Subject: Cordless tracked pool cleaner, new project

Hello,

We supply pool equipment to a large retail chain. They want a cordless tracked pool cleaner for owners of private pools who are tired of trailing cables. It has to clean the floor, the walls and the waterline on tile, concrete and liner. We expect to sell 20,000 a year.

It must run for 2 hours on a charge and work at 3 m depth, sealed to IP68, in chlorinated or salt water at up to 35 °C. Our existing charger gives 25.2 V and 2 A, and it stays. The cleaner should travel at 8 m/min or more and draw at least 200 L/min through its filter. It should pick up sand, leaves and pieces up to 10 mm thick, hold back anything over 0.2 mm, and take at least 2 litres of dirt before it needs emptying.

The owner lifts it out by hand, still full of water, so whatever he grips must bear 200 N. He must be able to empty the filter from above, without tools and without turning the machine over. Dry, it may weigh 9 kg at most. It has to fit our storage trolley, which takes 440 mm long, 430 mm wide and 260 mm high. A caught toy or a stone must not break the drive.

This is a middle-priced product. The chain reopens the price with us every year, so cost counts in every piece, but returns for leaks would cost us more than a few extra screws.

We are a plastics moulder with an assembly hall. Our moulds can carry four slides at most. Assembly is by hand with electric screwdrivers and simple presses, and we have no plastic welding.

Please send us a design that we can quote to the chain.

Regards,
Head of purchasing

# The design

**What the pool asks**

Three cases set the design: two hours of pumping and driving, 3 m of water on everything dry (0.3 bar), and a lift out of the pool at 200 N. The fourth is the wall, where weight presses nothing against the tracks.

**Staying on the wall**

1. *One axial pump blows out through the top.* An outlet at the rear would push the robot along but add no force on a vertical wall. An upward jet presses the tracks on. At 250 L/min through the 2,400 mm² between hub and duct, the jet gives 1,000 × 0.00417² / 0.0024 = 7 N. With the suction underneath I estimate 13 N.

2. *The robot only just sinks.* At 7.8 kg and an estimated 7.2 L displaced, it weighs about 6 N in water. With drag, climbing takes about 7.2 N, which needs a track friction of 7.2/13 = 0.55, and about 0.8 on a nearly empty pack. Two foam floats high up and two stainless bars low in the nose keep it upright. Trapped air would upset this balance, so the shell's crown, the lid and the screw wells are vented.

3. *The impeller is 55 mm across with 56 mm pitch.* At 2,770 rpm it would advance 2.6 m/s without slip. Two thirds of that gives the 250 L/min.

**Getting dirt to the slot**

4. *Two disc brushes, 145 mm across, sweep inward.* A roller only loosens dirt, so its slot must span the whole path. At 291 mm wide and 20 mm long, that slot would draw at 0.6 m/s. The discs cover the same 291 mm and feed a slot of 170 × 20 mm, which draws its 225 L/min at 1.1 m/s. The slot's mouth stands 11 mm above the floor, and a rubber skirt behind it hangs to 2 mm.

5. *The basket stands over the slot.* Its inlet is raised 30 mm and closed by a flap, so dirt stays in when the pump stops. Its walls and cover have about 650 cm² of windows with 180 micron cloth, and it holds about 2.7 L.

**Keeping water out**

6. *One sealed box holds the pack, board and all three motors.* Separately sealed motors would each need a cable entry. Here three shafts pass lip seals, and only the panel and charging leads leave, through sealed connectors. The box is flame-retardant PC-ABS because it holds lithium cells, and a valve lets gas out at 0.2 bar.

7. *Ribs carry the pressure.* The 242 × 166 mm floor bears about 1.2 kN. Its outermost deep rib carries a 51 mm strip and sees about 30 MPa as a simple beam. Twenty screws squeeze a 3 mm silicone cord into a groove 2.3 mm deep, by 23%.

**Two motors for tracks and brushes**

8. *Each side has one gearmotor, 0.6 N m at 63 rpm on 24 V.* On a wall a track lifts half of the 6 N and meets some drag, about 3.6 N × 0.079 m = 0.28 N m. A brush at an assumed 0.15 N m adds 0.15 × 48/14 = 0.51 N m at the wheel, about 0.8 in all. On the axle directly, the motor would fall short. A 16-tooth pinion on the wheel's 48-tooth ring gives 1.8 N m before losses, and I count on 1.6. On the pack's 22.2 V the wheel turns at 19 rpm, which is 0.16 m/s at the track's 79 mm pitch radius.

9. *The brushes take their power from the same ring.* Motors of their own would add two sealed shafts. Instead a 14-tooth pinion, a cross shaft and a pair of bevels turn each brush at 66 rpm. This train runs wet in polymer bearings. A springy acetal clutch slips at an estimated 0.3 N m, so a caught toy strips no gear.

10. *A sliding coupling joins each motor to its pinion.* It lets the motor sit 0.6 mm off the pinion's axis. The box's feet lie in slots that point at the middle of the motors' axis, so the two mouldings may shrink differently.

11. *The rubber tracks are 2.6 mm short on the wheelbase.* The wheels stretch the runs by 1.25%, so no tensioner is needed. A flange on each wheel and the wheel cover keep the track on.

**Lifting and emptying**

12. *The handle sits on the nose and the drains are in the tail.* Lifted, the robot hangs tail down and empties through two flaps. Four screws hold the handle, and ribs under the shell lead its pull to the front shell screws.

13. *The lid opens 105° on rear pins.* Lifting one bar by 9° frees its hook. The catch faces the latch's pivot, so a pull on the lid cannot open it. Shut, the lid also holds the basket down. It has no rubber seal, and I estimate that a tenth of the flow enters by the seams, past the filter.

**Power**

14. *Six cells in series suit the 25.2 V charger (6 × 4.2 V).* Two in parallel make 142 Wh. At 65 W, two hours take 130 Wh.

**Making**

- Hull, shell, lid, latch, handle, wheel covers, side plates, duct: moulded ABS, mostly 2 to 3 mm thick, with draft. At 20,000 a year the moulds pay. The hull needs three slides.
- Box, its cover and the board tray: moulded PC-ABS V0.
- Wheels, track guides, clutches, gear housings, spindle bevels: moulded acetal, which slides wet.
- Shaft bevels and impeller: glass-filled PBT and PP.
- Basket and its cover: PP moulded over die-cut cloth. The basket uses all four slides, one for each wall.
- Tracks and skirt: pressed EPDM. Flaps and gasket: pressed silicone.
- Drive pinions: metal injection moulded, with ground stems. Brush pinions and motor dogs: sintered.
- Axles: cold headed. Shafts: turned, milled and ground.
- Bought: motors, pack, seals, bushes, connectors, relief valve, charging socket, screws and clips.

**Cables**

- Each motor has a five-core lead to its own socket on the board.
- The leads from the box's cover lie in loops, so they plug in while the cover stands behind the box.
- The panel and charger plugs have unlike pole counts and can't be swapped.

**Assembly and service**

1. Fit axles, bushes, brush gears, side plates, ballast, flaps and skirt to the hull.
2. Fill the box, plug in the leads, screw on the cover and test for leaks.
3. Add impeller, duct, floats and couplings. Lower the box in, push in the drive pinions and screw the feet from below.
4. Build up the shell with handle, panel, socket and lid. Plug in its two leads, put in the basket, and screw the shell down from below.
5. Mount the wheels, stretch on the tracks, snap on the covers and fit the brushes.
6. Trim in a tank.

For service the shell comes off with wheels and tracks in place.

**Check against the brief**

- Size: met, 393 × 380 × 235 mm over tracks, wheel covers and charging cap, in a trolley for 440 × 430 × 260.
- Dry mass: met, 7.8 kg of the 9 allowed.
- Two hours: not shown. A new pack gives 142/65 = 2.2 h, but the 65 W is an estimate and must be measured. The spare is 8%, so an aged pack will fall short. Cells of 3.5 Ah must go in: 7 Ah × 22.2 V = 155 Wh, or 2.4 h. That makes the spare 16%, and a pack that has lost more still falls short. The buyer has yet to say after how many charges it must still run two hours; the pack must be sized for that.
- Charger: met for 25.2 V and 2 A. Whether its plug fits the keyed socket is to be checked.
- 3 m and IP68: to be tested, with long-term creep of the box.
- Speed: met at the pack's 22.2 V, 9.6 m/min against 8. Just missed on a nearly empty pack: at 3 V a cell it drops to about 7.8. A 17-tooth drive pinion must raise that to 7.8 × 17/16 = 8.3; it shifts the motors by 0.75 mm. That leaves only 4% for track slip, so the speed on a low pack is to be measured in the pool.
- 200 L/min: to be tested; 250 is an estimate, of which about 225 pass the filter. Missed on a nearly empty pack: 225 × 18/22.2 = 182. The pump motor must be wound for 3,700 rpm on 24 V, so that it holds 2,770 down to 18 V; that keeps up the grip on walls too.
- Dirt: met for 2 litres (2.7). Pieces of 10 mm pass the 11 mm mouth, but the brush screws' heads hang to 7 mm above the floor, so pieces that meet them are missed. The heads must be sunk above 10 mm, with washers that still hold the brush hubs on, and pick-up is still to be tested.
- Holding back 0.2 mm: missed. The cloth does it, but the water that enters by the seams is unfiltered, and fine sand can slip through the 0.6 mm gap between basket and suction throat. Soft seals along the lid and the hull's seam, a rubber lip round the throat, and filter cloth over the screw wells' 1.8 mm air holes must close these ways; the latch's load, the wells' venting and the remaining leak are to be tested.
- Walls and waterline: to be tested. Slick tile is the weak spot, and near the surface the robot loses buoyancy. The weight that the nose gains out of the water must be worked out; if the grip can't carry it, the tracks need a softer rubber or the pump more thrust.
- 200 N lift: to be tested, on the latch's bar too, since an owner may grip it.
- Emptying without tools, from above: met.
- Caught brush: clutch torque to be tested. At a stalled track the motor's driver limits its torque to 1.5 N m. That puts 1.5/0.012 = 125 N on the wheel's acetal teeth, whose strength is still to be worked out.
- Salt and chlorine at 35 °C: to be tested, above all on seals and sintered gears. How hot cells and motors get in the closed box must be measured as well.
- Four slides, no welding: met.
- Cost: not costed. Every piece must be priced before the design can be quoted.

The model that follows doesn't yet have the changes named in this list. We can't release it before they are made.

design.py (build123d, millimetres) builds the pieces and their assembly, and ends with product, the parts list, where each made piece names the folder of its shop programs. Its other words: bodies: what moves as one, the first standing still; joins: how the copies of a body hold; joints: a tree, each at 0 in the pose drawn; stops: copies that meet at the end of a range; couples: gears, screws, belts and cables; rolls: how it runs on the floor; springs: their two ends; cables: drawn only; order: each copy with the way it comes from, and how far; show: about six seconds of the product at work; along: threaded on before the wire is fixed; limbs: a latch, tab or flap that bends as part of its piece; yearly: how many are made in a year; spec: the ratings, loads, sizes and flows of such a product; drives: what moves each axis. Part 1 of 3:

FILE: design.py
"""Cordless tracked pool cleaner with two disc brushes. The nose points to -y, and +x is the robot's left."""
import math
from functools import cache

from build123d import *


UP, DOWN = (0, 0, 1), (0, 0, -1)
SIDES = {1: "left", -1: "right"}
WALL, DRAFT = 3.0, 1.0
COVE, ROOT = 1.5, 0.8  # radii of the inside corners between walls and at the roots of ribs
SHUT_OFF = 3.0  # lean of an edge along which the mould's halves shut on each other
PILOT, CLEAR, BOSS_D = 2.8, 3.8, 8.0  # for thread-forming screws of 3.5
SMALL_PILOT = 2.3  # for thread-forming screws of 2.9

# Hull
SIDE, SEAM, SIDE_DRAFT = 145.0, 114.0, 0.75
NOSE, TAIL, NOSE_R, TAIL_R = -187.0, 185.0, 58.0, 74.0
NOSE_FLOOR, TAIL_FLOOR, FLOOR_STEP = 26.0, 17.0, (-2.0, 8.0)
INTAKE_W, INTAKE_L, INTAKE_Y, INTAKE_Z = 170.0, 20.0, 60.0, (11.0, 33.0)
COLUMN_X, COLUMNS, WELL_D, COLUMN_WALL = 128.0, [(-156.0, 152.0), (24.0, 166.0), (141.0, SEAM)], 11.5, 2.4  # y and top of the columns that take the shell's screws
TONGUE, TONGUE_Y = (1.3, 2.5), (-178.0, 148.0)
TOWERS, TOWER_TOP = [(-112, -140), (112, -140), (-106, -14), (106, -14)], 54.0
FOOT_TRAVEL = 1.0  # of the box's feet and their screws in the towers' slots
DRAIN_X, DRAIN_W, DRAIN_Z = 64.0, 89.0, (51.0, 86.0)
DRAIN_PORTS, DRAIN_PORT_Z, DRAIN_PEGS, DRAIN_PEG_Z = (-27, 0, 27), (57.0, 73.0), (-33, -11, 11, 33), 81.5
SKIRT_W, SKIRT_Y, SKIRT_T, SKIRT_SCREWS = 240.0, 84.5, 2.0, (-100, 0, 100)
STRIP, STRIP_R = (220.0, 10.0, 1.0), 2.0
BALLAST, BALLAST_AT, BALLAST_PITCH = (80.0, 30.0, 8.0), (50.0, -157.0, 54.0), 50.0
TRUSS_KNEE, TRUSS_TOP, TRUSS_RIB = 19.0, 10.0, 2.2  # of the ribs between the front axle and the pinion
GUSSET_Y, GUSSET_X, GUSSET_Z = -33.0, (48.0, 124.0, 134.0), (30.0, 50.0, 85.0)  # x of its toe, upright edge and head; z of its toe and of that edge's ends

# Running gear. Its heights are measured outward from the hull's side.
AXLE_Y, AXLE_Z, AXLE_D = 105.0, 91.5, 10.0
AXLE_HEAD, AXLE_GROOVE, AXLE_END = -3.45, 35.2, 38.2
TRACK_IN, TRACK_OUT, BAND, LUG_H, LUGS = 3.0, 38.8, 3.0, 11.0, 70
TRACK_Y = AXLE_Y - 1.3  # half the wheelbase that the track is moulded for
WHEEL_TEETH, WHEEL_R, TOOTH_H, RIM_R = 76, 77.5, 5.0, 69.3
WEB, HUB, RIM, RIM_FLANGE = (20.0, 23.0), (12.0, 32.0), (7.3, 39.3), 2.8
COVER_R, COVER_FACE, COVER_WALL, STAR_R, STAR_RIB, STAR_DEPTH = 80.0, 45.0, 2.2, 70.0, 7.0, 3.5
STAR_ANGLES = {-1: 7.0, 1: 27.0}
HOOKS, HOOK_W, HOOK_T, BARB = (12.0, 21.0), 6.0, 2.0, 0.7
PLATE_FACE, PLATE_H, PLATE_W, PLATE_WALL, PLATE_BEVEL = 43.0, 153.0, 132.0, 2.2, 2.6
PLATE_POSTS, POST_END = (-48.0, 14.0), 18.0
GUIDE_SCREWS, GUIDE_WEB, GUIDE_W = [(-28, 63), (28, 63)], (26.0, 29.0), 140.0

# Gears
MODULE, SHIFT, BACKLASH, GEAR_W = 1.5, 0.3, 0.25, 8.0
RING_TEETH, DRIVE_TEETH, BRUSH_TEETH, BEVEL_TEETH = 48, 16, 14, 16
RING_BORE_R, BEVEL_FRONT, BEVEL_BACK = 30.6, 9.4, 15.0
PINION_AT, BOSS_END = 11.5, 10.3
SHAFT_D, SHAFT_FLAT, STEM_D = 8.0, 3.1, 12.0
MOTOR_FLAT, DOG, DOG_BORE, STEM_TONGUE, COUPLING_FLOAT = (13.2, 21.0), (10.0, 12.0, 2.0), (6.06, 2.53), (4.0, 3.1), 0.6
MOTOR_Y = -AXLE_Y + MODULE * (RING_TEETH + DRIVE_TEETH) / 2

# Brushes
BRUSH_X, BRUSH_Y, BRUSH_R, TUFTS, TUFT_D = 73.0, -101.0, 72.5, 36, 3.5
DISH = ((44.0, 11.5), (51.0, 22.2))
DISH_FLOOR, DISH_WALL, TUFT_RING, TUFT_DEPTH = 14.0, 2.2, 5.9, 8.5
FLUTES, FLUTE_R, CLUTCH_ARM, CLUTCH_TOP, CLUTCH_SPIGOT = 24, (21.0, 22.0), (18.2, 20.0), 21.0, 8.0
CROSS_Z = AXLE_Z - math.sqrt((MODULE * (RING_TEETH + BRUSH_TEETH) / 2) ** 2 - (BRUSH_Y + AXLE_Y) ** 2)
CROSS_ENDS = (BRUSH_X + BEVEL_FRONT - 2.2 - SIDE, PINION_AT + GEAR_W - 0.2)
SPINDLE_ENDS, SPINDLE_SEAT, SPINDLE_SHOULDER, SPINDLE_GROOVE = (15.3, 64.5), 22.5, 56.0, 62.1
JOURNAL_D, SPINDLE_THREAD = 5.0, 9.0
HOUSING_TOP, HOUSING_EAR, HOUSING_PITCH, HOUSING_WALL = 62.0, 39.0, 52.0, 2.4

# Sealed box and what it holds
BOX, BOX_Y, BOX_Z, BOX_WALL = (242.0, 166.0, 16.0), -68.0, (66.0, 135.0), 3.5
FLANGE, FLANGE_T, BOX_TOP, CORD = 12.0, 4.0, 150.0, 3.0
BOX_SCREWS = [(x, BOX_Y + k * (BOX[1] / 2 + 7.5)) for x in range(-100, 101, 40) for k in (-1, 1)]
BOX_SCREWS += [(k * (BOX[0] / 2 + 7.5), BOX_Y + y) for y in (-66, -28, 28, 66) for k in (-1, 1)]
MOTOR_FACE, MOTOR_SEAT, MOTOR_OFFSET, MOTOR_PCD = 116.3, 120.1, 7.0, 31.0
MOTOR_HOLES = [(MOTOR_PCD / 2 * math.cos(a), MOTOR_OFFSET + MOTOR_PCD / 2 * math.sin(a)) for a in map(math.radians, (0, 60, 120, 180))]
PACK, PACK_Y, PAD, PAD_R = (115.0, 68.0, 40.0), -111.0, (100.0, 56.0, 3.0), 4.0
TRAY_Z, TRAY_LEGS, TRAY_FOOT = 111.5, [(x, PACK_Y + y) for x in (-68, 68) for y in (-23, 23)], 81.0
BOARD, BOARD_R, BOARD_Z, BOARD_HOLES = (100.0, 60.0, 1.6), 3.0, 120.5, [(x, y) for x in (-45, 45) for y in (-25.5, 25.5)]
SIDE_PLUGS, REAR_PLUGS = (12.0, -10.0), (22.0, -22.0)
BULKHEADS, VALVE_AT, DESICCANT_AT = [(-72, -86), (72, -86)], (0, -86), (80.0, -12.0)
BULKHEAD_STEM, PLUG_SPAN = 11.0, (3.5, 29.5)
FLOAT, FLOAT_AT, FLOAT_PEGS = (64.0, 80.0, 36.0), (88.0, -24.0), (-15, 15)

# Pump
PUMP_Y, GRILLE_D, GRILLE_RINGS, GRILLE_BAR, GRILLE_TILT = -17.0, 57.0, (7.0, 18.0), 2.0, -7.0
PUMP_HOLES = [(18 * math.cos(a), 18 * math.sin(a)) for a in map(math.radians, (45, 135, 225, 315))]
IMPELLER_Z, IMPELLER_D, IMPELLER_H, BLADE_PITCH, BLADE_SPAN, BLADE_T = 178.0, 55.0, 16.0, 56.0, 70.0, 2.2
BLADE_EDGE, IMPELLER_BORE, PUMP_STEP = 0.8, 13.5, 14.0  # the blades' edges, the depth of the hub's bore, and the length of the shaft's 6 mm end
DUCT_Z = (162.0, 202.0)
DUCT_LUGS = [(43 * math.cos(a), 43 * math.sin(a)) for a in map(math.radians, (30, 150, 270))]

# Skin of shell and lid: the deck along its middle and along its edge as (y, z), and the raised centre
DECK_MID = [(-191.5, 104), (-190, 117), (-185, 136), (-174, 156), (-160, 173), (-142, 187), (-121, 196), (-100, 200.5), (-80, 202), (-52, 201),
            (-10, 198), (42, 194), (86, 190.5), (118, 186.5), (143, 178.5), (162, 166), (175, 150.5), (183, 132), (186.7, 117), (188.5, 104)]
DECK_EDGE = [(-190.5, 104), (-189, 117), (-183.5, 135), (-172, 154), (-158, 169.5), (-140, 181.5), (-120, 190), (-100, 194.5), (-80, 196), (-52, 194.5),
             (-10, 190.5), (42, 187), (86, 185.5), (118, 183), (143, 176.5), (162, 165), (175, 150), (183, 132), (186.7, 117), (188.5, 104)]
SHOULDER = 102.0
HUMP_TOP = [(-160, 200), (-132, 208), (-110, 212.2), (-85, 215.4), (-62, 217.6), (-45, 215.6), (-17, 211.5), (24, 206.3), (50, 203), (88, 198.5), (130, 193), (175, 185)]
HUMP_PLAN = [(0, -126), (22, -123), (37, -111), (43, -85), (49, -48), (60, -8), (67, 24), (68, 60), (60, 96), (39, 121), (0, 132)]
HUMP_RAMP = (-3.0, 21.0)
LID_FRONT, LID_SIDE, LID_GAP = 23.0, 135.5, 0.6
LEDGE, LEDGE_T, LEDGE_FROM, LEDGE_TO = 3.2, 2.4, 68.0, 130.5  # what the lid lies on, from an x at its front to a y at its side
VENTS = ((2.2, 8.4), (59.5, 64.5))  # x of the air slots in the duct's collar and in the latch's flange
HINGE_Y, HINGE_Z, HINGE_D, HINGE_PIN, KNUCKLE_R, LID_OPEN = 180.0, 121.0, 3.0, 16.0, 7.9, 105.0
LID_REAR = 186.6  # a narrow upright land for the gate
LID_RIM = HINGE_Z - math.sqrt(KNUCKLE_R ** 2 - (LID_REAR - HINGE_Y) ** 2)
LID_TAIL, LID_STOP = (173.0, 181.0, 96.0), (153.5, 161.3, 134.2)  # y from, y to, underside
RECESS_W, RECESS_FLOOR, RECESS_BLEND, RECESS = 111.0, 180.0, 3.0, [(0, 13), (2, 18), (8, 25), (18, 31), (30, 34)]
LATCH_W, LATCH_Y, LATCH_TOP = 110.0, (24.2, 50.0), (206.3, 203.0)
LATCH_PIVOT, TRUNNION_D, LATCH_SWING, CATCH_Z, CATCH_ANGLE, CATCH_W = (28.5, 200.0), 3.6, 9.0, 184.0, 22.0, 24.0
KEEPER_Y, KEEPER_STOP, KEEPER_TOP, KEEPER_T = (24.6, 54.0), 30.9, 177.4, 2.3
KEEPER_SCREW, SPRING_Y, SPRING_Z, SPRING_D, SPRING_WIRE, SPRING_FREE = (66.0, 43.0), (27.7, 40.2), 187.0, 5.0, 0.6, 16.0
PANEL, PANEL_AT, PANEL_TILT, LENS, POD_DEPTH = (73.0, 49.0, 11.0), (0, -85.5, 217.2), 7.0, (66.0, 42.0, 1.5), 20.0
LENS_R = 7.5
PANEL_BOARD, PANEL_BOARD_R, PANEL_PLUG, POD_CABLE, RESIN_TOP = (58.0, 34.0, 1.6), 4.0, (-22.0, 1.0), (-20.0, 0.0), -14.0
PANEL_LIGHT_D, PANEL_LIGHTS, PANEL_KEYS = 2.1, [(x, 8.0) for x in range(-12, 13, 6)], [(x, -10.0) for x in (-15, 0, 15)]
PORT_AT, PORT_SEAT, CAP_Z, CAP_D, CAP_H = (98.0, -78.0), 198.3, 202.0, 30.0, 30.0
TETHER_WAY, TETHER_D, TETHER_R = 45.0, 1.2, 17.0
CAP_THREAD = 12.5  # M20 x 1.5
HANDLE_PLAN = [(88.5, -108), (93, -142), (89, -176)]
HANDLE_GAP = [(65, -108), (66, -155)]
HANDLE_LEAN, HANDLE_ARCH = 17.0, (56.0, 202.0)
HANDLE_TOP = [(-104, 205.8), (-126, 204.8), (-143, 207.5), (-155, 213.5), (-163, 217), (-170, 215), (-174.5, 206.5)]
HANDLE_SCREWS, HANDLE_BOSS = [(76.5, -117, 191), (79, -138, 185)], 9.2
HANDLE_WALL, HANDLE_RIB, HANDLE_SPINE = 3.4, 2.7, -165.0

# Filter basket
BASKET, BASKET_Y, BASKET_Z, BASKET_WALL, MESH_T = (244.0, 98.0, 10.0), 87.0, (28.0, 158.0), 2.4, 0.4
TOP_MESH, MESH_R = (222.0, 84.0), 2.0
CLIP_W, CLIP_DROP, HOLD_DOWN_X = 17.0, 9.5, 116.0
COVER_PANE, COVER_PITCH, COVER_RIBS = (39.0, 34.0), 44.0, (14.0, 10.0, 8.0)  # heights of the fin, the ribs and the skirts
CHIMNEY_TOP, INLET_PEGS, PANE_Z = 58.0, (-60, -20, 20, 60), ((40, 91), (97, 148))


# ---------------------------------------------------------------- shapes that many pieces use
def tan(degrees):
    return math.tan(math.radians(degrees))


def polar(r, degrees, z=0.0):
    return Vector(r * math.cos(math.radians(degrees)), r * math.sin(math.radians(degrees)), z)


def outline(points):
    """A flat face through corners, with its normal up."""
    face = Face(Wire.make_polygon(points))
    return face if face.normal_at().Z > 0 else Face(Wire.make_polygon(points[::-1]))


def rounded(w, l, r, grow=0.0, at=(0, 0)):
    with BuildSketch() as sketch:
        with Locations(at):
            RectangleRounded(w + 2 * grow, l + 2 * grow, r + grow)
    return sketch.face()


def grown(face, by):
    return Face(face.outer_wire().offset_2d(by, kind=Kind.INTERSECTION)) if by else face


def prism(face, root, tip, draft=DRAFT):
    """The face, drawn from height root to height tip; it narrows on the way."""
    way = Vector(0, 0, abs(tip - root))
    solid = Solid.extrude_taper(face, way, draft) if draft else Solid.extrude(face, way)
    return Pos(0, 0, root) * (solid if tip > root else solid.mirror(Plane.XY))


def slab(xs, ys, zs):
    return Solid.make_box(*(abs(b - a) for a, b in (xs, ys, zs)), Plane((min(xs), min(ys), min(zs))))


def rib(xs, ys, root, tip, draft=0.6):
    (x0, x1), (y0, y1) = sorted(xs), sorted(ys)
    return prism(outline([(x0, y0), (x1, y0), (x1, y1), (x0, y1)]), root, tip, draft)


def across(face, xs):
    """A side view (y, z), drawn along x."""
    return Solid.extrude(Plane.YZ.offset(xs[0]) * face, (xs[1] - xs[0], 0, 0))


def turned(profile, at=(0, 0, 0), axis=UP):
    """A solid of revolution through (radius, height) corners."""
    return Plane(at, z_dir=axis).location * Solid.revolve(Face(Wire.make_polygon([(r, 0, z) for r, z in profile])), 360, Axis.Z)


def peg(at, axis, d, length, draft=0.6):
    return turned([(0, 0), (d / 2, 0), (d / 2 - length * tan(draft), length), (0, length)], at, axis)


def post(at, axis, d, length, draft=0.6):
    """A boss that is d across at its tip, at, and reaches back against the axis."""
    return peg(at, -Vector(axis), d, length, -draft)


def bore(at, axis, d, depth, lead=0.4, draft=0.0):
    """A hole with a lead-in."""
    return turned([(0, 0), (d / 2 + lead, 0), (d / 2, lead), (d / 2 - depth * tan(draft), depth), (0, depth)], at, axis)


def pilot(at, axis, depth, d=PILOT):
    return bore(at, axis, d + 0.1, depth, draft=0.6)


def flatted(d, flat, z0, z1, draft=0.0):
    """A round with a flat toward +x."""
    return peg((0, 0, z0), UP, d, z1 - z0, draft) & rib((-d, flat), (-d, d), z0, z1, draft)


def flatted_bore(d, flat, z0, z1, draft=0.0):
    return [flatted(d, flat, z0, z1, draft), *(peg((0, 0, z), way, d + 0.8, 0.5, 45) for z, way in ((z0, UP), (z1, DOWN)))]


def beside(side, y=0.0, z=AXLE_Z, turn=0.0, out=0.0):
    """A place on the hull's side: z points outward and y up."""
    return Plane((side * (SIDE + out), y, z), x_dir=(0, side, 0), z_dir=(side, 0, 0)).location * Rot(0, 0, turn)


def at_height(edges, z):
    return edges.filter_by_position(Axis.Z, z - 0.01, z + 0.01)


def mirrored(half):
    return half + [(-x, y) for x, y in half[::-1] if x]


def between(table, at):
    (a, u), (b, v) = next((pair for pair in zip(table, table[1:]) if at <= pair[1][0]), table[-2:])
    return u + (v - u) * (at - a) / (b - a)


# ---------------------------------------------------------------- hull
def hull_profile(inset):
    nose, tail, lean = NOSE + inset, TAIL - inset, tan(DRAFT)
    high, low = NOSE_FLOOR + inset, TAIL_FLOOR + inset
    with BuildSketch() as sketch:
        add(outline([(nose, SEAM), (nose + (SEAM - high) * lean, high), (FLOOR_STEP[0] + 0.4 * inset, high),
                     (FLOOR_STEP[1] + 0.4 * inset, low), (tail - (SEAM - low) * lean, low), (tail, SEAM)]))
        fillet(sketch.vertices().sort_by(Axis.X)[1], NOSE_R - inset)
        fillet(sketch.vertices().sort_by(Axis.X)[-2], TAIL_R - inset)
        for y, r in zip(FLOOR_STEP, (WALL + inset, 2 * WALL - inset)):
            fillet(min(sketch.vertices(), key=lambda v: abs(v.X - y)), r)
    return sketch.face()


def hull_body(inset):
    return across(hull_profile(inset), (-SIDE - 1, SIDE + 1)) & rib((inset - SIDE, SIDE - inset), (-250, 250), SEAM, 0, SIDE_DRAFT)


def tub(inset, r):
    with BuildPart() as body:
        add(hull_body(inset))
        fillet([e for face in body.faces() if abs(face.normal_at().X) > 0.9 for e in face.edges() if e.center().Z < SEAM - 1], r)
    return body.part


def tail_centre():
    return max(hull_profile(0).edges().filter_by(GeomType.CIRCLE), key=lambda e: e.radius).arc_center


def tail_y(z, out=0.0):
    return tail_centre().X + math.sqrt((TAIL_R + out) ** 2 - (z - tail_centre().Y) ** 2)


def hull_side_holes(side):
    """Seats of the axles and of the pinion's and the cross shaft's bushes, and the side plate's screw holes."""
    holes = [beside(side, k * AXLE_Y) * bore((0, 0, BOSS_END + 0.5), DOWN, AXLE_D - 0.04, 16) for k in (-1, 1)]
    holes.append(beside(side, MOTOR_Y) * bore((0, 0, BOSS_END), DOWN, STEM_D + 2, 15))
    holes.append(beside(side, BRUSH_Y, CROSS_Z) * bore((0, 0, BOSS_END), DOWN, 10, SIDE + BOSS_END - BRUSH_X - BEVEL_BACK))
    return holes + [beside(side) * peg((0, z, POST_END), DOWN, CLEAR + 0.5, POST_END + 5) for z in PLATE_POSTS]


def drain_holes():
    holes = []
    for x in (-DRAIN_X, DRAIN_X):
        height = DRAIN_PORT_Z[1] - DRAIN_PORT_Z[0]
        holes += [Plane.XZ.location * prism(rounded(22, height, 3, at=(x + u, sum(DRAIN_PORT_Z) / 2)), -TAIL, 16 - TAIL) for u in DRAIN_PORTS]
        holes += [peg((x + u, TAIL + 1, DRAIN_PEG_Z), (0, -1, 0), 3, 7, 0) for u in DRAIN_PEGS]
    return holes


def tower_wells():
    return [post((x, y, TOWER_TOP - WALL), UP, 8.5, TOWER_TOP - WALL - NOSE_FLOOR + 1, DRAFT) for x, y in TOWERS]


def tower_slots():
    """Seats of the box's feet, and their screws' holes. All point at the middle of the motors' axis, which keeps its place when box and hull shrink unlike."""
    def slot(width):
        with BuildSketch() as sketch:
            SlotCenterToCenter(FOOT_TRAVEL, width)
        return sketch.face()

    mouth, seat = TOWER_TOP + 1.5, BOSS_D + 0.3
    cuts = [prism(slot(seat), mouth, TOWER_TOP, 0), prism(slot(seat + 0.8), mouth, mouth - 0.5, 45), prism(slot(CLEAR), TOWER_TOP, TOWER_TOP - WALL, 0)]
    return [Pos(x, y) * Rot(0, 0, math.degrees(math.atan2(y - MOTOR_Y, x))) * cut for x, y in TOWERS for cut in cuts]


def columns(wall):
    """The hollow columns that the shell is screwed to from below; with no wall, their wells, which take a driver's bit holder."""
    left = [post((COLUMN_X, y, top - WALL + wall / COLUMN_WALL * WALL), UP, WELL_D + 2 * wall, top) for y, top in COLUMNS]
    return left + [column.mirror(Plane.YZ) for column in left]


def tongues(play):
    """On the hull's sides; with play, their rebates in the shell."""
    return [rib((s * (SIDE - WALL - 5 * play), s * (SIDE - WALL + TONGUE[0] + play)), (TONGUE_Y[0] - play, TONGUE_Y[1] + play), SEAM, SEAM + TONGUE[1] + play, 1) for s in SIDES]


def knuckle(r, half):
    return peg((-half, HINGE_Y, HINGE_Z), (1, 0, 0), 2 * r, 2 * half, 0)


def intake():
    return prism(rounded(INTAKE_W, INTAKE_L, 5, 0.4, (0, INTAKE_Y)), INTAKE_Z[0], INTAKE_Z[1])


def truss(side):
    """Two triangles of ribs about the front axle. They tie the pinion's boss to the axle's, and hold the gears in mesh at a stall."""
    axle, pinion = (0, 0), (side * (MOTOR_Y + AXLE_Y), 0)
    knees = [(side * TRUSS_KNEE, k * TRUSS_KNEE) for k in (-1, 1)]
    with BuildPart() as ribs:
        add(prism(grown(outline([axle, knees[0], pinion, knees[1]]), TRUSS_RIB / 2), -1.5, TRUSS_TOP, 0.6))
        add([prism(grown(outline([axle, knee, pinion]), 0.1 - TRUSS_RIB / 2), TRUSS_TOP, -1.5, 0.6) for knee in knees], mode=Mode.SUBTRACT)
    return ribs.part


def gusset(side):
    """Stands on the side behind the pinion and runs out on the floor. It keeps the side from bowing in under the pump's suction."""
    (toe, edge, head), low, high = GUSSET_X, NOSE_FLOOR + 2, SEAM - 2
    corners = [(toe, low), (SIDE - 2.5, low), (SIDE - 2.5, high), (head, high), (edge, GUSSET_Z[2]), (edge, GUSSET_Z[1]), (toe, GUSSET_Z[0])]
    return Plane.XZ.location * prism(outline([(side * x, z) for x, z in corners]), 0, 200, 0) & rib((-SIDE, SIDE), (GUSSET_Y - 1.7, GUSSET_Y + 1.7), TAIL_FLOOR, SEAM, 0.55)


def make_hull():
    floor = NOSE_FLOOR + WALL
    with BuildPart() as hull:
        add(tub(0, 2))
        add(tub(WALL, COVE), mode=Mode.SUBTRACT)
        # Towers under the sealed box, and the intake's throat
        add([post((x, y, TOWER_TOP + 1.5), UP, 13.5, TOWER_TOP + 2.5 - floor, DRAFT) & hull_body(1) for x, y in TOWERS])
        fillet(hull.edges(Select.NEW), COVE)
        add([prism(rounded(INTAKE_W, INTAKE_L, 5, WALL, (0, INTAKE_Y)), TAIL_FLOOR + 1, z) for z in INTAKE_Z])
        fillet(hull.edges(Select.NEW), COVE)
        # Columns for the shell, each tied to the side by a web
        inside = hull_body(1) + slab((-SIDE, SIDE), (NOSE, TAIL), (SEAM, 200))
        add([rib((s * COLUMN_X, s * SIDE), (y - 1.7, y + 1.7), TAIL_FLOOR, SEAM - 1, 0.55) & inside for s in SIDES for y, _ in COLUMNS])
        fillet([e for e in hull.edges(Select.NEW) if abs(e.center().X) > COLUMN_X + 2 and e.center().Z < SEAM - 2], ROOT)
        add([column & inside for column in columns(COLUMN_WALL)])
        fillet([e for e in hull.edges(Select.NEW) if e.center().Z < SEAM - 2], COLUMN_WALL / 4)
        add(tongues(0))
        # Bosses on the floor: ballast, gear housings, spindles, skirt, and the basket's rests
        seats = [(s * BALLAST_AT[0] + k * BALLAST_PITCH / 2, *BALLAST_AT[1:]) for s in SIDES for k in (-1, 1)]
        seats += [(s * BRUSH_X, BRUSH_Y + k * HOUSING_PITCH / 2, HOUSING_EAR) for s in SIDES for k in (-1, 1)]
        add([post(at, UP, BOSS_D, at[2] - floor + 1) & hull_body(1) for at in seats])
        add([post((s * BRUSH_X, BRUSH_Y, floor - 6), DOWN, 15, 4) for s in SIDES])
        add([post((x, SKIRT_Y, BASKET_Z[0]), UP, BOSS_D, 9) for x in SKIRT_SCREWS])
        add([rib((x - 1, x + 1), (BASKET_Y - 44, BASKET_Y + 30), TAIL_FLOOR + 2, BASKET_Z[0]) for x in (-112, -50, 50, 112)])
        fillet(hull.edges(Select.NEW), ROOT)
        fin = [(BASKET[0] / 2 + 0.5, TAIL_FLOOR + 2), (SIDE - 2.5, TAIL_FLOOR + 2), (SIDE - 2.5, 85), (BASKET[0] / 2 + 1.5, 65)]
        add([Plane.XZ.location * prism(outline([(s * x, z) for x, z in fin]), 0, -200, 0) & rib((-SIDE, SIDE), (y - 1.4, y + 1.4), TAIL_FLOOR, 90, 0.55) for s in SIDES for y in (BASKET_Y - 30, BASKET_Y + 3)])
        fillet(hull.edges(Select.NEW), ROOT)
        add([gusset(s) for s in SIDES])
        fillet(hull.edges(Select.NEW), ROOT)
        for s in SIDES:
            # Pedestal of the cross shaft, and the bosses on the side
            x = BRUSH_X + BEVEL_BACK + 1.1
            add(rib((s * x, s * (x + 4.2)), (BRUSH_Y - 9, BRUSH_Y + 9), floor - 1, CROSS_Z + 8.5))
            fillet(hull.edges(Select.NEW), COVE)
            star = post((0, 0, BOSS_END + 0.5), UP, 17, BOSS_END + 2) + [Rot(0, 0, a) * rib((7, 21), (-1.1, 1.1), -1.5, 8) for a in (45, 135, 225, 315)]
            pinion_boss, shaft_boss = (beside(s, y, z) * post((0, 0, BOSS_END), UP, d, BOSS_END + 2) for y, z, d in ((MOTOR_Y, AXLE_Z, STEM_D + 8), (BRUSH_Y, CROSS_Z, 16)))
            add([beside(s, -AXLE_Y) * (star + truss(s)) + pinion_boss, beside(s, AXLE_Y) * star, shaft_boss])
            fillet(hull.edges(Select.NEW), ROOT)
            add([beside(s) * post((0, z, POST_END), UP, 9, POST_END + 2) for z in PLATE_POSTS])
            fillet(hull.edges(Select.NEW), ROOT)
            add(hull_side_holes(s), mode=Mode.SUBTRACT)
            # Each well's screw hole, and beside it a hole that lets its air out
            add([peg((s * COLUMN_X, y + off, top), DOWN, d, WALL, 0) for y, top in COLUMNS for off, d in ((0, CLEAR + 0.4), (WELL_D / 2 - 1.1, 1.8))], mode=Mode.SUBTRACT)
            add(bore((s * BRUSH_X, BRUSH_Y, floor), DOWN, 10, 6), mode=Mode.SUBTRACT)
        add([intake(), *tower_wells(), *columns(0), *drain_holes(), knuckle(KNUCKLE_R + 0.3, LID_SIDE - 0.2)], mode=Mode.SUBTRACT)
        add(tower_slots(), mode=Mode.SUBTRACT)
        add([pilot(at, DOWN, min(at[2] - floor + 1, 16)) for at in seats] + [pilot((x, SKIRT_Y, TAIL_FLOOR), UP, 11) for x in SKIRT_SCREWS], mode=Mode.SUBTRACT)
    return hull.part


def make_drain_flap():
    """Hangs by four barbed pegs, and lies on the tail's curve over three ports."""
    centre = tail_centre()
    with BuildPart() as flap:
        with BuildSketch(Plane.YZ) as section:
            with Locations(centre):
                Circle(TAIL_R + 1.5)
                Circle(TAIL_R, mode=Mode.SUBTRACT)
            with Locations((TAIL, sum(DRAIN_Z) / 2)):
                Rectangle(60, DRAIN_Z[1] - DRAIN_Z[0], mode=Mode.INTERSECT)
        extrude(section.sketch, DRAIN_W / 2, both=True)
        ridge = [(DRAIN_Z[0] + 2, 5, 2.6), (DRAIN_Z[0] + 12, 4.8, 2.6), (DRAIN_Z[0] + 22, 4, 2.2), (DRAIN_Z[1] - 6, 1.2, 0.9)]
        for x in range(-34, 35, 17):
            ends = [[(x + k * w, tail_y(z, 0.7 + h * (k == 0)), z) for k in (-1, 0, 1)] for z, w, h in ridge]
            add(Solid.make_loft([Wire([Edge.make_three_point_arc(*p), Edge.make_line(p[2], p[0])]) for p in ends]))
        stem = [(0, -0.8), (1.5, -0.8), (1.5, WALL + 0.3), (2.1, WALL + 0.3), (1, WALL + 3.5), (0, WALL + 3.5)]
        add([turned(stem, (x, tail_y(DRAIN_PEG_Z), DRAIN_PEG_Z), (0, -1, 0)) for x in DRAIN_PEGS])
    return flap.part


def make_skirt():
    """Hangs to just above the floor behind the intake"""
    with BuildPart() as skirt:
        with BuildSketch(Plane.YZ):
            Polygon((-8, 0), (-8, 2 - TAIL_FLOOR), (-6.8, 2 - TAIL_FLOOR), (-5.8, -SKIRT_T), (6, -SKIRT_T), (6, 0), align=None)
        extrude(amount=SKIRT_W / 2, both=True)
        with Locations(*[(x, 0) for x in SKIRT_SCREWS]):
            Hole(CLEAR / 2)
    return skirt.part


def make_skirt_strip():
    with BuildPart() as strip:
        with BuildSketch():
            RectangleRounded(*STRIP[:2], STRIP_R)
            with Locations(*[(x, 0) for x in SKIRT_SCREWS]):
                Circle(2, mode=Mode.SUBTRACT)
        extrude(amount=STRIP[2])
    return strip.part


def make_ballast():
    with BuildPart() as ballast:
        Box(*BALLAST, align=(Align.CENTER, Align.CENTER, Align.MIN))
        with GridLocations(BALLAST_PITCH, 0, 2, 1):
            Hole(2)
    return ballast.part


# ---------------------------------------------------------------- shell, lid and what sits on them
@cache
def skin_rows():
    """Points of the outer skin, row by row across the robot: the crowned deck, and the raised centre blended into it."""
    plan = Edge.make_spline([Vector(*p) for p in mirrored(HUMP_PLAN)], periodic=True).positions([k / 120 for k in range(121)])
    plan = [complex(p.X, p.Y) for p in plan]
    crest = [(p.X, p.Y) for p in Edge.make_spline([Vector(*p) for p in HUMP_TOP]).positions([k / 150 for k in range(151)])]

    def outside(p):
        feet = [(a + (b - a) * min(max(((p - a) / (b - a)).real, 0), 1), b - a) for a, b in zip(plan, plan[1:])]
        foot, way = min(feet, key=lambda f: abs(p - f[0]))
        return math.copysign(abs(p - foot), -((p - foot) / way).imag)

    rows = []
    for x in range(0, 151, 5):
        fall = (math.hypot(x - SHOULDER, 4) + x - SHOULDER) / 2 / (SIDE - SHOULDER)
        deck = Edge.make_spline([Vector(*a) + (Vector(*b) - Vector(*a)) * fall for a, b in zip(DECK_MID, DECK_EDGE)])
        row = []
        for p in deck.positions([k / 99 for k in range(100)]):
            t = min(max((HUMP_RAMP[1] - outside(complex(x, p.X))) / (HUMP_RAMP[1] - HUMP_RAMP[0]), 0), 1)
            row.append(Vector(x, p.X, p.Y + (between(crest, p.X) - p.Y) * t * t * (3 - 2 * t)))
        rows.append(row)
    return [[Vector(-p.X, p.Y, p.Z) for p in row] for row in rows[:0:-1]] + rows


@cache
def skin(inset):
    """All that lies inside the skin by inset, above the seam."""
    rows = skin_rows()
    at = lambda i, k: rows[min(max(i, 0), len(rows) - 1)][min(max(k, 0), len(rows[0]) - 1)]
    normal = lambda i, k: (at(i + 1, k) - at(i - 1, k)).cross(at(i, k + 1) - at(i, k - 1)).normalized()
    face = Face.make_surface_from_array_of_points([[p - normal(i, k) * inset for k, p in enumerate(row)] for i, row in enumerate(rows)], 0.1, None, 3, 3)
    foot = SEAM - (inset > 0)
    return Solid.extrude(face, (0, 0, -150)) & rib((inset - SIDE, SIDE - inset), (-250, 250), foot, 240, SIDE_DRAFT)


def lid_plan(gap):
    with BuildSketch() as sketch:
        add(outline(mirrored([(85, LID_FRONT + gap), (LID_SIDE - gap, LID_FRONT + 6 + gap), (LID_SIDE - gap, 220)])))
        fillet(sketch.vertices().group_by(Axis.Y)[1], 13 - gap)
    return sketch.face()


def panel_place():
    return Pos(PANEL_AT) * Rot(PANEL_TILT, 0, 0)


def above(place, depth):
    return place * slab((-90, 90), (-60, 60), (-depth, 40))


def grille_place():
    return Pos(0, PUMP_Y, between(HUMP_TOP, PUMP_Y)) * Rot(GRILLE_TILT, 0, 0)


def grille_windows():
    with BuildSketch() as sketch:
        Circle(GRILLE_D / 2)
        with PolarLocations(GRILLE_D / 4 + GRILLE_RINGS[0], 6, 30):
            Rectangle(GRILLE_D / 2, GRILLE_BAR, mode=Mode.SUBTRACT)
        for r in GRILLE_RINGS:
            add(Face(Wire.make_circle(r + GRILLE_BAR / 2), [Wire.make_circle(r - GRILLE_BAR / 2)]), mode=Mode.SUBTRACT)
    return [Pos(0, PUMP_Y) * prism(face, 218, 200, 0.6) & above(grille_place(), 5.5) for face in sketch.faces()]


def shell_recesses():
    """What is sunk into the shell from above: the seats of panel, socket and handle, and the outlet."""
    cuts = [prism(rounded(*PANEL, 0.45, PANEL_AT[:2]), 224, 205) & above(panel_place(), 3.5), post((*PORT_AT, PORT_SEAT), DOWN, 40, 10, 5)]
    cuts += [post((s * x, y, z), DOWN, HANDLE_BOSS + 0.4, 14) for s in SIDES for x, y, z in HANDLE_SCREWS]
    return cuts + grille_windows()


def hinge_holes(d):
    return [bore((s * SIDE, HINGE_Y, HINGE_Z), (-s, 0, 0), d, HINGE_PIN + 1) for s in SIDES]


def ledge_run(side):
    """The ledge's length, from beside the latch to before the rear screw. Its ends lean outward."""
    return rib((side * LEDGE_FROM, side * SIDE), (0, LEDGE_TO), 170, 215, -SHUT_OFF)


def ledge_plan(inner, outer):
    """A band along the lid's front and sides; beside the latch there is none."""
    band = prism(lid_plan(outer), 100, 230, 0) - prism(lid_plan(inner), 100, 230, 0)
    return [band & ledge_run(s) for s in SIDES]


def over_boss(side):
    """The room from the rear screw's boss up to the opening. The boss's web leans back from it."""
    y = COLUMNS[-1][0]
    return rib((side * (COLUMN_X - 5), side * (COLUMN_X + 4)), (y - 5, y + 5), SEAM, 180, -SHUT_OFF)


def over_stop(side, x):
    """The room from the lug that stops the lid up to the opening, as far out as x."""
    front, rear, under = LID_STOP
    return rib((side * (LID_SIDE - 6), side * SIDE), (front, rear), under, 180, -SHUT_OFF) & slab((0, side * x), (0, TAIL), (under, 180))


def under_skin(front, rear):
    """What lies under the middle of the side rail's wall, between two places along it."""
    return across(outline([(front, SEAM), (rear, SEAM), *((y, between(DECK_EDGE, y) - WALL / 2) for y in (rear, front))]), (-LID_SIDE - 2, LID_SIDE + 2))


def boss_web(side):
    """Ties the rear screw's boss to the shell's side."""
    y = COLUMNS[-1][0]
    return rib((side * COLUMN_X, side * (SIDE + 2)), (y - 1.7, y + 1.7), 178, SEAM - 2)


def air_slot():
    """Lets the air out of the shell's crown, into the outlet."""
    return rib(VENTS[0], (PUMP_Y - GRILLE_D / 2 - 7, PUMP_Y - GRILLE_D / 2 + 3.5), 190, 222, SHUT_OFF)


def brace(a, b, thick):
    """A rib under the skin, whose free edge runs from a to b."""
    a, b = Vector(a), Vector(b)
    way = Vector(b.X - a.X, b.Y - a.Y)
    side = outline([(0, a.Z), (way.length, b.Z), (way.length, 210), (0, 210)])
    blade = across(side, (-thick, thick)) & rib((-thick / 2, thick / 2), (-1, way.length + 1), max(a.Z, b.Z) + 22, min(a.Z, b.Z))
    return Pos(a.X, a.Y) * Rot(0, 0, math.degrees(math.atan2(-way.X, way.Y))) * blade


def make_shell():
    rear_y = COLUMNS[-1][0]
    with BuildPart() as room:
        add(skin(WALL))
        # The foot that closes the nose's seam
        add(rib((-SIDE, SIDE), (NOSE - 8, NOSE + 1.5), SEAM + 26, SEAM - 1), mode=Mode.SUBTRACT)
        fillet([e for e in room.edges() if abs(e.center().X) > SIDE - WALL - 2 and e.center().Z > SEAM], COVE)
        add([boss_web(s) for s in SIDES], mode=Mode.SUBTRACT)
        fillet([e for e in room.edges(Select.NEW) if e.center().Z > SEAM], ROOT)
        # The flange that the latch hooks under, slotted for the air under the lid
        add(rib((-SIDE, SIDE), (LID_FRONT - 3, LID_FRONT), 210, CATCH_Z) - [rib([s * x for x in VENTS[1]], (0, 40), CATCH_Z, 211) for s in SIDES], mode=Mode.SUBTRACT)
        fillet([e for e in room.edges(Select.NEW) if e.center().Y < LID_FRONT - 2 and e.length > 20], ROOT)
        # Pads behind the grille, the panel and the socket, and the collar that takes the duct
        pads = [(peg((0, PUMP_Y, 220), DOWN, GRILLE_D + 4, 25) & above(grille_place(), 5.5)) - air_slot(),
                prism(rounded(*PANEL, 3, PANEL_AT[:2]), 224, 200) & above(panel_place(), 6.3),
                post((*PORT_AT, PORT_SEAT - WALL), DOWN, 45, 10, 5),
                turned([(31.7, 195), (33.3, 195), (33.7, 220), (31.1, 220), (31.3, 196)], (0, PUMP_Y, 0)) - air_slot()]
        pads += [post((s * x, y, z - WALL), DOWN, HANDLE_BOSS + 5, 18) for s in SIDES for x, y, z in HANDLE_SCREWS]
        for s in SIDES:
            # Ribs over the floats, the hinge's cheeks, the screws' bosses, and the braces that lead the handle's pull to them
            pads.append(rib((s * FLOAT_AT[0] - 1.2, s * FLOAT_AT[0] + 1.2), (FLOAT_AT[1] - 18, FLOAT_AT[1] + 18), 205, BOX_TOP + FLOAT[2] + 0.2))
            pads.append(rib((s * (LID_SIDE + 0.1), s * (LID_SIDE + 3.6)), (LID_STOP[0] - 2, 195), 175, SEAM))
            pads += [post((s * COLUMN_X, y, top), DOWN, BOSS_D - 0.4, 30) for y, top in COLUMNS[:-1]]
            path = [(s * x, y, z - WALL + 0.5) for x, y, z in HANDLE_SCREWS] + [(s * COLUMN_X, COLUMNS[0][0], COLUMNS[0][1] + 4)]
            pads += [brace(a, b, 2.6) for a, b in zip(path, path[1:])]
        add(pads, mode=Mode.SUBTRACT)
        add([band - Pos(0, 0, -LEDGE_T) * skin(WALL) for band in ledge_plan(LEDGE, -2)], mode=Mode.SUBTRACT)
    with BuildPart() as shell:
        add(skin(0))
        fillet([e for e in shell.edges() if e.length > 450], 2.5)
        add(room.part, mode=Mode.SUBTRACT)
        # The opening, less the ledge that the lid lies on
        opening = prism(lid_plan(0), 100, 230, 0) - [band & (Pos(0, 0, -0.15) * skin(WALL)) for band in ledge_plan(LEDGE + 1, -1)]
        add([opening, *shell_recesses()], mode=Mode.SUBTRACT)
        for s in SIDES:
            front, rear, under = LID_STOP
            add(rib((s * (LID_SIDE - 5), s * (LID_SIDE + 1.5)), (front, rear), under, under + 4.5))
            backing = rib((s * (LID_SIDE - 0.4), s * (LID_SIDE + 1.5)), (front - 4, rear + 4), under, 172) & over_stop(s, SIDE)
            add(backing & under_skin(front - 3, rear + 3))
            web = boss_web(s) & under_skin(rear_y - 3, rear_y + 3)
            boss = peg((s * COLUMN_X, rear_y, SEAM), UP, BOSS_D + 0.6, 17) + rib((s * COLUMN_X, s * LID_SIDE), (rear_y - 1.5, rear_y + 1.5), SEAM, SEAM + 16)
            add([web - over_boss(s), boss & over_boss(s)])
        holes = [pilot((s * COLUMN_X, y, top), UP, depth) for s in SIDES for (y, top), depth in zip(COLUMNS, (16, 20, 14.5))]
        holes += [turned([(0, 0), (CLEAR / 2, 0), (CLEAR / 2, WALL), (4, WALL), (4.2, WALL + 9), (0, WALL + 9)], (s * x, y, z), DOWN) for s in SIDES for x, y, z in HANDLE_SCREWS]
        holes += [Pos(PORT_AT) * flatted(16.3, 7.4, PORT_SEAT - WALL, PORT_SEAT), prism(rounded(*LENS[:2], LENS_R, 0.7, PANEL_AT[:2]), 200, 224, 0)]
        holes.append(across(outline([(LID_FRONT - 4, CATCH_Z + 3.4 * tan(CATCH_ANGLE)), (LID_FRONT - 0.6, CATCH_Z), (LID_FRONT - 4, CATCH_Z)]), (-14, 14)))
        holes.append(peg(Vector(*PORT_AT, PORT_SEAT) + polar(TETHER_R, TETHER_WAY), DOWN, TETHER_D + 0.4, WALL, 0))
        add(holes + tongues(0.2) + hinge_holes(HINGE_D), mode=Mode.SUBTRACT)
    return shell.part


def recess(grow):
    """The finger recess: straight beside the latch, and a half ellipse behind it."""
    sections = []
    for rise, reach in RECESS:
        z, half, y = RECESS_FLOOR + rise - grow * (0.6 if rise else 1), RECESS_W / 2 + grow + (rise - 20) * tan(DRAFT), LATCH_Y[1] + 3
        arc = Edge.make_ellipse(half, reach + grow * (0.85 if rise else 0.4), Plane((0, y, z)), 0, 180)
        corners = [(-half, y, z), (-half, 10, z), (half, 10, z), (half, y, z)]
        sections.append(Wire([arc, *(Edge.make_line(a, b) for a, b in zip(corners, corners[1:]))]))
    return Solid.make_loft(sections)


def trunnion_notches():
    y, z = LATCH_PIVOT
    r = TRUNNION_D / 2 + 0.1
    foot = r + (z - 175) * tan(SHUT_OFF)
    notch = Face(Wire([Edge.make_three_point_arc((y + r, z), (y, z + r), (y - r, z)), *Wire.make_polygon([(y - r, z), (y - foot, 175), (y + foot, 175), (y + r, z)], close=False).edges()]))
    return [across(notch, (s * (RECESS_W / 2 - 2), s * (RECESS_W / 2 + 4))) for s in SIDES]


def lid_tail(side):
    """Swings up against a lug in the shell, and holds the lid open."""
    front, rear, tip = LID_TAIL
    taper = across(outline([(front + 0.05, tip), (front - 3.9, LID_RIM), (front - 4.3, 157), (rear + 1, 157), (rear + 1, tip)]), (-SIDE, SIDE))
    web = rib((side * (LID_SIDE - 5), side * (LID_SIDE - LID_GAP - 0.1)), (front - 5, rear + 0.5), 157, tip, 0.55)
    return (web + rib((side * (LID_SIDE - 13), side * (LID_SIDE - 3)), (front - 3.7, front - 0.5), 157, tip + 8, 0.55)) & taper


def make_lid():
    """It lies on the shell's ledge, and its knuckle turns in a cove of the hull, so that the pump draws little water past the intake.
    Two ribs under it hold the basket down on the intake, against the flow."""
    half = LID_SIDE - LID_GAP - 0.1
    with BuildPart() as room:
        add(skin(WALL))
        add(recess(RECESS_FLOOR - KEEPER_TOP), mode=Mode.SUBTRACT)
        fillet(room.edges(Select.NEW).filter_by(lambda e: e.center().Y > LID_FRONT), COVE)
        inside = [rib((-half - 1, half + 1), (LID_REAR - 4, 195), HINGE_Z + 8, LID_RIM - 4)]
        for s in SIDES:
            inside += [post((s * KEEPER_SCREW[0], KEEPER_SCREW[1], KEEPER_TOP), DOWN, 7, 30),
                       rib((s * HOLD_DOWN_X - 1.1, s * HOLD_DOWN_X + 1.1), (BASKET_Y - 17, BASKET_Y + 13), 192, BASKET_Z[1] + BASKET_WALL + 0.6),
                       lid_tail(s), rib((s * (LID_SIDE - 5), s * half), (LID_TAIL[1] - 1, 195), 152, LID_RIM - 4, 0.55)]
        add(inside, mode=Mode.SUBTRACT)
    with BuildPart() as lid:
        add(skin(0) & (prism(lid_plan(LID_GAP), LID_RIM, 230, 0) & slab((-SIDE, SIDE), (0, LID_REAR), (0, 230))))
        add(recess(0), mode=Mode.SUBTRACT)
        fillet([e for e in lid.edges() if e.bounding_box().min.Z > RECESS_FLOOR + 10 and e.bounding_box().min.Y > LATCH_Y[1] and e.bounding_box().max.Y < BASKET_Y + 5], RECESS_BLEND)
        add(room.part, mode=Mode.SUBTRACT)
        add([lid_tail(s) & slab((-SIDE, SIDE), (0, TAIL), (0, LID_RIM)) for s in SIDES])
        add(knuckle(KNUCKLE_R, half - 0.5) & slab((-SIDE, SIDE), (LID_REAR - 3.8, LID_REAR), (0, LID_RIM)))
        holes = [slab((-60, 60), (0, LATCH_Y[1] + 0.5), (170, RECESS_FLOOR + 0.1)), *trunnion_notches(), *hinge_holes(HINGE_D + 0.25)]
        add(holes + [pilot((s * KEEPER_SCREW[0], KEEPER_SCREW[1], KEEPER_TOP), UP, 22, SMALL_PILOT) for s in SIDES], mode=Mode.SUBTRACT)
    return lid.part


def under_latch(depth):
    (y0, y1), (z0, z1) = LATCH_Y, LATCH_TOP
    slope = (z1 - z0) / (y1 - y0)
    return across(outline([(y0 - 30, z0 - 30 * slope - depth), (y1 + 30, z1 + 30 * slope - depth), (y1 + 30, 140), (y0 - 30, 140)]), (-90, 90))


def over_hook():
    """The strip of the latch's front above its hook, which widens up to the pivot's height."""
    catch = CATCH_Z - 0.3
    half = CATCH_W / 2 + (LATCH_PIVOT[1] - catch) * tan(SHUT_OFF)
    return Plane.XZ.location * prism(outline(mirrored([(CATCH_W / 2, catch), (half, LATCH_PIVOT[1]), (half, 230)])), 0, -LATCH_Y[0] - 2, 0)


def over_ridge(root):
    """The ridge's length, from height root up; its ends lean outward."""
    half = LATCH_W / 2 - 0.7 + (root - LATCH_PIVOT[1]) * tan(SHUT_OFF)
    return rib((-half, half), (0, LATCH_W / 2), root, 230, -SHUT_OFF)

def latch_hollow():
    with BuildPart() as hollow:
        add(rib((2.6 - LATCH_W / 2, LATCH_W / 2 - 2.6), (LATCH_Y[0] + 3.4, LATCH_Y[1] - 2.6), RECESS_FLOOR - 3, 210) & under_latch(2.5))
        fillet([e for e in hollow.edges() if e.center().Z > RECESS_FLOOR and (e.center().Y < LATCH_Y[1] - 4 or e.center().Z > LATCH_TOP[1] - 4)], 1.2)
    return hollow.part


def make_latch():
    """Lifting its rear edge swings the hook out from under the shell. The catch faces the pivot, so a pull on the lid can't open it."""
    (front, rear), half, foot = LATCH_Y, LATCH_W / 2, KEEPER_TOP + 0.25
    with BuildPart() as latch:
        add(rib((-half, half), LATCH_Y, 207, foot, DRAFT) & under_latch(0))
        fillet(latch.edges().group_by(Axis.Y)[-1], 1.8)
        # Hollow under its top, behind a lip for the fingers
        add(latch_hollow(), mode=Mode.SUBTRACT)
        add(rib((2.55 - half, half - 2.55), (rear - 5, rear + 5), RECESS_FLOOR - 3, LATCH_TOP[1] - 5.5), mode=Mode.SUBTRACT)
        # The cheeks rest on the keeper at their rear ends, and rise toward the front
        add(across(outline([(front + 3.1, 170), (front + 3.35, RECESS_FLOOR + 4), (rear - 6, RECESS_FLOOR), (rear + 5, RECESS_FLOOR), (rear + 5, 170)]), (-60, 60)), mode=Mode.SUBTRACT)
        # Its foot sweeps close over the keeper, and a ridge at the pivot's height closes the gap to the shell
        add(across(outline([(front, foot + 0.45), (front + 3, foot), (front, foot)]), (-60, 60)), mode=Mode.SUBTRACT)
        ridge = outline([(front + 0.7, LATCH_PIVOT[1] - 8), (LID_FRONT + 0.2, LATCH_PIVOT[1]), (front + 0.15, LATCH_TOP[0] - 0.2), (front + 1.5, LATCH_TOP[0] - 0.5)])
        add((across(ridge, (-half, half)) & over_ridge(CATCH_Z)) - over_hook())
        # The spring's seat: a rib on each side of it, and one over it
        add([rib((s * 2.7, s * 4.5), (front + 2, front + 6.5), 204, SPRING_Z - 2) for s in SIDES] + [rib((-0.9, 0.9), (front + 2, front + 6.5), 204, SPRING_Z + 2.9)])
        catch = CATCH_Z - 0.3
        hook = outline([(front + 1.5, catch), (LID_FRONT - 0.6, catch), (LID_FRONT - 2.2, catch + 1.6 * tan(CATCH_ANGLE)), (LID_FRONT - 2.2, catch - 0.8),
                        (front + 0.6, foot + 0.5), (front + 1.5, foot + 0.5)])
        add([across(hook, (-half, half)) & rib((-CATCH_W / 2, CATCH_W / 2), (0, 50), catch + 1, 170), rib((-half, half), (front - 0.25, front + 1.5), catch, LATCH_TOP[0] - 0.5) & over_hook()])
        add([peg((s * (half - 1.5), *LATCH_PIVOT), (s, 0, 0), TRUNNION_D, 4.8, 0) for s in SIDES])
    return latch.part


def make_latch_keeper():
    """Closes the recess from below, from under the latch's foot to under the lid's floor. It shuts in the latch's trunnions and seats its spring"""
    (y, z), (front, rear), floor = LATCH_PIVOT, KEEPER_Y, KEEPER_TOP
    with BuildPart() as keeper:
        with BuildSketch(Plane.XY.offset(floor)):
            with Locations((0, (front + rear) / 2)):
                RectangleRounded(2 * KEEPER_SCREW[0] + 12, rear - front, 2)
            with Locations(*[(s * KEEPER_SCREW[0], KEEPER_SCREW[1]) for s in SIDES]):
                Circle(1.6, mode=Mode.SUBTRACT)
        extrude(amount=-KEEPER_T)
        # The posts that fill the trunnions' notches
        top, half = z - TRUNNION_D / 2 - 0.1, TRUNNION_D / 2 - 0.1
        taper = rib((-SIDE, SIDE), (y - half, y + half), top, floor, -SHUT_OFF)
        add([rib((s * (RECESS_W / 2 + 0.1), s * (RECESS_W / 2 + 2.9)), (y - 4, y + 4), floor, top) & taper for s in SIDES])
        # The rib that stops the latch's swing, and the sills that close the recess's walls and bear the latch's cheeks
        add(rib((-LATCH_W / 2 + 3, LATCH_W / 2 - 3), (KEEPER_STOP, KEEPER_STOP + 2), floor, RECESS_FLOOR))
        for s in SIDES:
            add(rib((s * (RECESS_W / 2 - 0.2), s * (RECESS_W / 2 + 2.2)), (front, LATCH_Y[1] + 0.3), floor, RECESS_FLOOR))
            add(rib((s * (LATCH_W / 2 - 2.8), s * RECESS_W / 2), (LATCH_Y[1] - 7, LATCH_Y[1] + 0.3), floor, RECESS_FLOOR))
        end = SPRING_Y[1]
        add([rib((-4.5, 4.5), (end - 0.1, end + 2.3), floor, SPRING_Z + 4), rib((-0.9, 0.9), (end - 6, end + 1), floor, SPRING_Z - 2.6)])
        add([rib((s * 2.68, s * 4.5), (end - 5, end + 1), floor, SPRING_Z + 4) for s in SIDES])
    return keeper.part


def make_latch_spring():
    return ring(SPRING_D, SPRING_D - 2 * SPRING_WIRE, SPRING_Y[1] - SPRING_Y[0])


def handle_sole():
    """The handle's underside as (y, z): it follows the deck, then lifts off it for the fingers."""
    deck = [(p.X, p.Y) for p in Edge.make_spline([Vector(*p) for p in DECK_MID]).positions([k / 400 for k in range(160)])]
    return [HANDLE_TOP[-1], (-170, 201.5), (-157, 197)], [(y, between(deck, y) + 0.2) for y in (-139, -128, -116, HANDLE_TOP[0][0])]


def handle_side(inset):
    """The handle's side view; with inset, the room under its top."""
    top, (chin, foot) = Edge.make_spline([Vector(*p) for p in HANDLE_TOP]), handle_sole()
    if inset:
        places = [k / 12 for k in range(13)]
        top = Edge.make_spline([top @ t + (top % t).cross(Vector(DOWN)) * inset for t in places])
        end = top @ 1
        return Face(Wire([top, *Wire.make_polygon([end, (end.X - 0.4, 180), ((top @ 0).X, 180), top @ 0], close=False).edges()]))
    return Face(Wire([top, *Wire.make_polygon([*chin, foot[0]], close=False).edges(), Edge.make_spline([Vector(*p) for p in foot]), Edge.make_line(foot[-1], top @ 0)]))


def handle_plan(inset, z):
    """The handle seen from above, at height z: its flanks lean in."""
    (x0, y0), (x1, y1), (x2, y2) = HANDLE_PLAN
    (u0, _), (u1, v1) = HANDLE_GAP
    flank_in, edge_in = inset + (z - 200) * tan(HANDLE_LEAN), inset + (z - 200) * tan(1.5)
    half = [(u1 + edge_in, v1 - edge_in), (u0 + edge_in, y0 - edge_in), (x0 - flank_in, y0 - edge_in), (x1 - flank_in, y1), (x2 - flank_in, y2 + edge_in)]
    with BuildSketch() as sketch:
        add(outline(mirrored(half)))
        for corner, r in zip(half, (15 + inset, 4.5 - inset, 4.5 - inset, 30 - inset, 26 - inset)):
            fillet([v for v in sketch.vertices() if math.dist((abs(v.X), v.Y), corner) < 0.01], r)
    return Pos(0, 0, z) * sketch.face().outer_wire()


def handle_body(inset):
    return Solid.make_loft([handle_plan(inset, z) for z in (186, 220)], ruled=True) & across(handle_side(inset), (-110, 110))


def handle_arch():
    """Room for the fingers under the bar."""
    half, top = HANDLE_ARCH
    return Plane.XZ.location * prism(outline(mirrored([(half + 12, 188), (half, top - 2), (half - 10, top)])), -HANDLE_GAP[1][1] - 8, -HANDLE_GAP[1][1] + 9, 0)


def handle_pockets():
    """A spine runs along the bar, across its slanted ribs. Each leg has a rib from the spine through both bosses, and one across each boss."""
    (x0, y0, _), (x1, y1, _) = HANDLE_SCREWS
    half, splay = HANDLE_RIB / 2, math.degrees(math.atan2(x1 - x0, y0 - y1))
    with BuildPart() as pockets:
        add(handle_body(HANDLE_WALL))
        ribs = [Pos(x, HANDLE_SPINE) * Rot(0, 0, 25) * rib((-0.95, 0.95), (-16, 16), 220, 186) for x in range(-48, 49, 12)]
        ribs += [rib((-100, 100), (y - half, y + half), 220, 186) for y in (y0, y1, HANDLE_SPINE)]
        ribs += [Pos(s * x0, y0) * Rot(0, 0, s * splay) * rib((-half, half), (HANDLE_SPINE - y0, 10), 220, 186) for s in SIDES]
        ribs += [Pos(s * x1, y1) * Rot(0, 0, -s * 33) * rib((-half, half), (-44, 0), 220, 186) for s in SIDES]
        add(ribs, mode=Mode.SUBTRACT)
    return pockets.part


def make_handle():
    with BuildPart() as handle:
        add(handle_body(0))
        top = max(handle.faces(), key=lambda face: face.area * (face.normal_at().Z > 0.1))
        fillet([e for e in top.edges() if e.bounding_box().min.Y > HANDLE_GAP[1][1] - 2 or abs(e.center().X) > 1], 2.4)
        add([handle_pockets(), handle_arch()], mode=Mode.SUBTRACT)
        add([post((s * x, y, z), DOWN, HANDLE_BOSS, 204 - z) for s in SIDES for x, y, z in HANDLE_SCREWS])
        add([pilot((s * x, y, z), UP, 201.8 - z) for s in SIDES for x, y, z in HANDLE_SCREWS], mode=Mode.SUBTRACT)
    return handle.part


def make_panel_pod():
    """Its flange is the panel's bright rim. The board is bonded to the lens, over four posts that bear it under water.
    The lead is bedded in resin, and its loose cores lie in a loop between resin and board."""
    with BuildPart() as pod:
        add(prism(rounded(*PANEL), -3.5, 0, 3))
        fillet(pod.edges().group_by(Axis.Z)[-1], 1.2)
        add(prism(rounded(*LENS[:2], LENS_R), -3.5, -POD_DEPTH))
        fillet(at_height(pod.edges(), -3.5).filter_by(lambda e: abs(e.center().X) < LENS[0] / 2 + 0.1 and abs(e.center().Y) < LENS[1] / 2 + 0.1), 0.5)
        fillet(pod.edges().group_by(Axis.Z)[0], 3)
        add([prism(rounded(*LENS[:2], LENS_R, 0.2), 0, -LENS[2]), prism(rounded(*LENS[:2], LENS_R, -2), 0, 2 - POD_DEPTH)], mode=Mode.SUBTRACT)
        fillet(at_height(pod.edges(), 2 - POD_DEPTH), 1)
        add([post((x, y, -LENS[2] - PANEL_BOARD[2] - 0.2), UP, 2.6, POD_DEPTH - 4) for x in (-26, 26) for y in (-14, 14)])
        add(peg((*POD_CABLE, 1 - POD_DEPTH), DOWN, 7.5, 4))
        add(bore((*POD_CABLE, 2 - POD_DEPTH), DOWN, 4, 5), mode=Mode.SUBTRACT)
    return pod.part


def make_potting():
    """Fills the pod's floor and its cable hole"""
    with BuildPart() as resin:
        add([prism(rounded(*LENS[:2], LENS_R, -1), RESIN_TOP, 1 - POD_DEPTH), peg((*POD_CABLE, 1 - POD_DEPTH), DOWN, 6, 4, 0)])
        add([make_panel_pod(), peg((*POD_CABLE, 0), DOWN, 3.55, POD_DEPTH + 4, 0)], mode=Mode.SUBTRACT)
    return resin.part


def make_panel_lens():
    with BuildPart() as lens:
        with BuildSketch():
            RectangleRounded(*LENS[:2], LENS_R)
        extrude(amount=LENS[2])
    return lens.part


def make_panel_board():
    with BuildPart() as board:
        with BuildSketch():
            RectangleRounded(*PANEL_BOARD[:2], PANEL_BOARD_R)
            with Locations(*PANEL_LIGHTS):
                Circle(PANEL_LIGHT_D / 2, mode=Mode.SUBTRACT)
        extrude(amount=PANEL_BOARD[2])
    return board.part
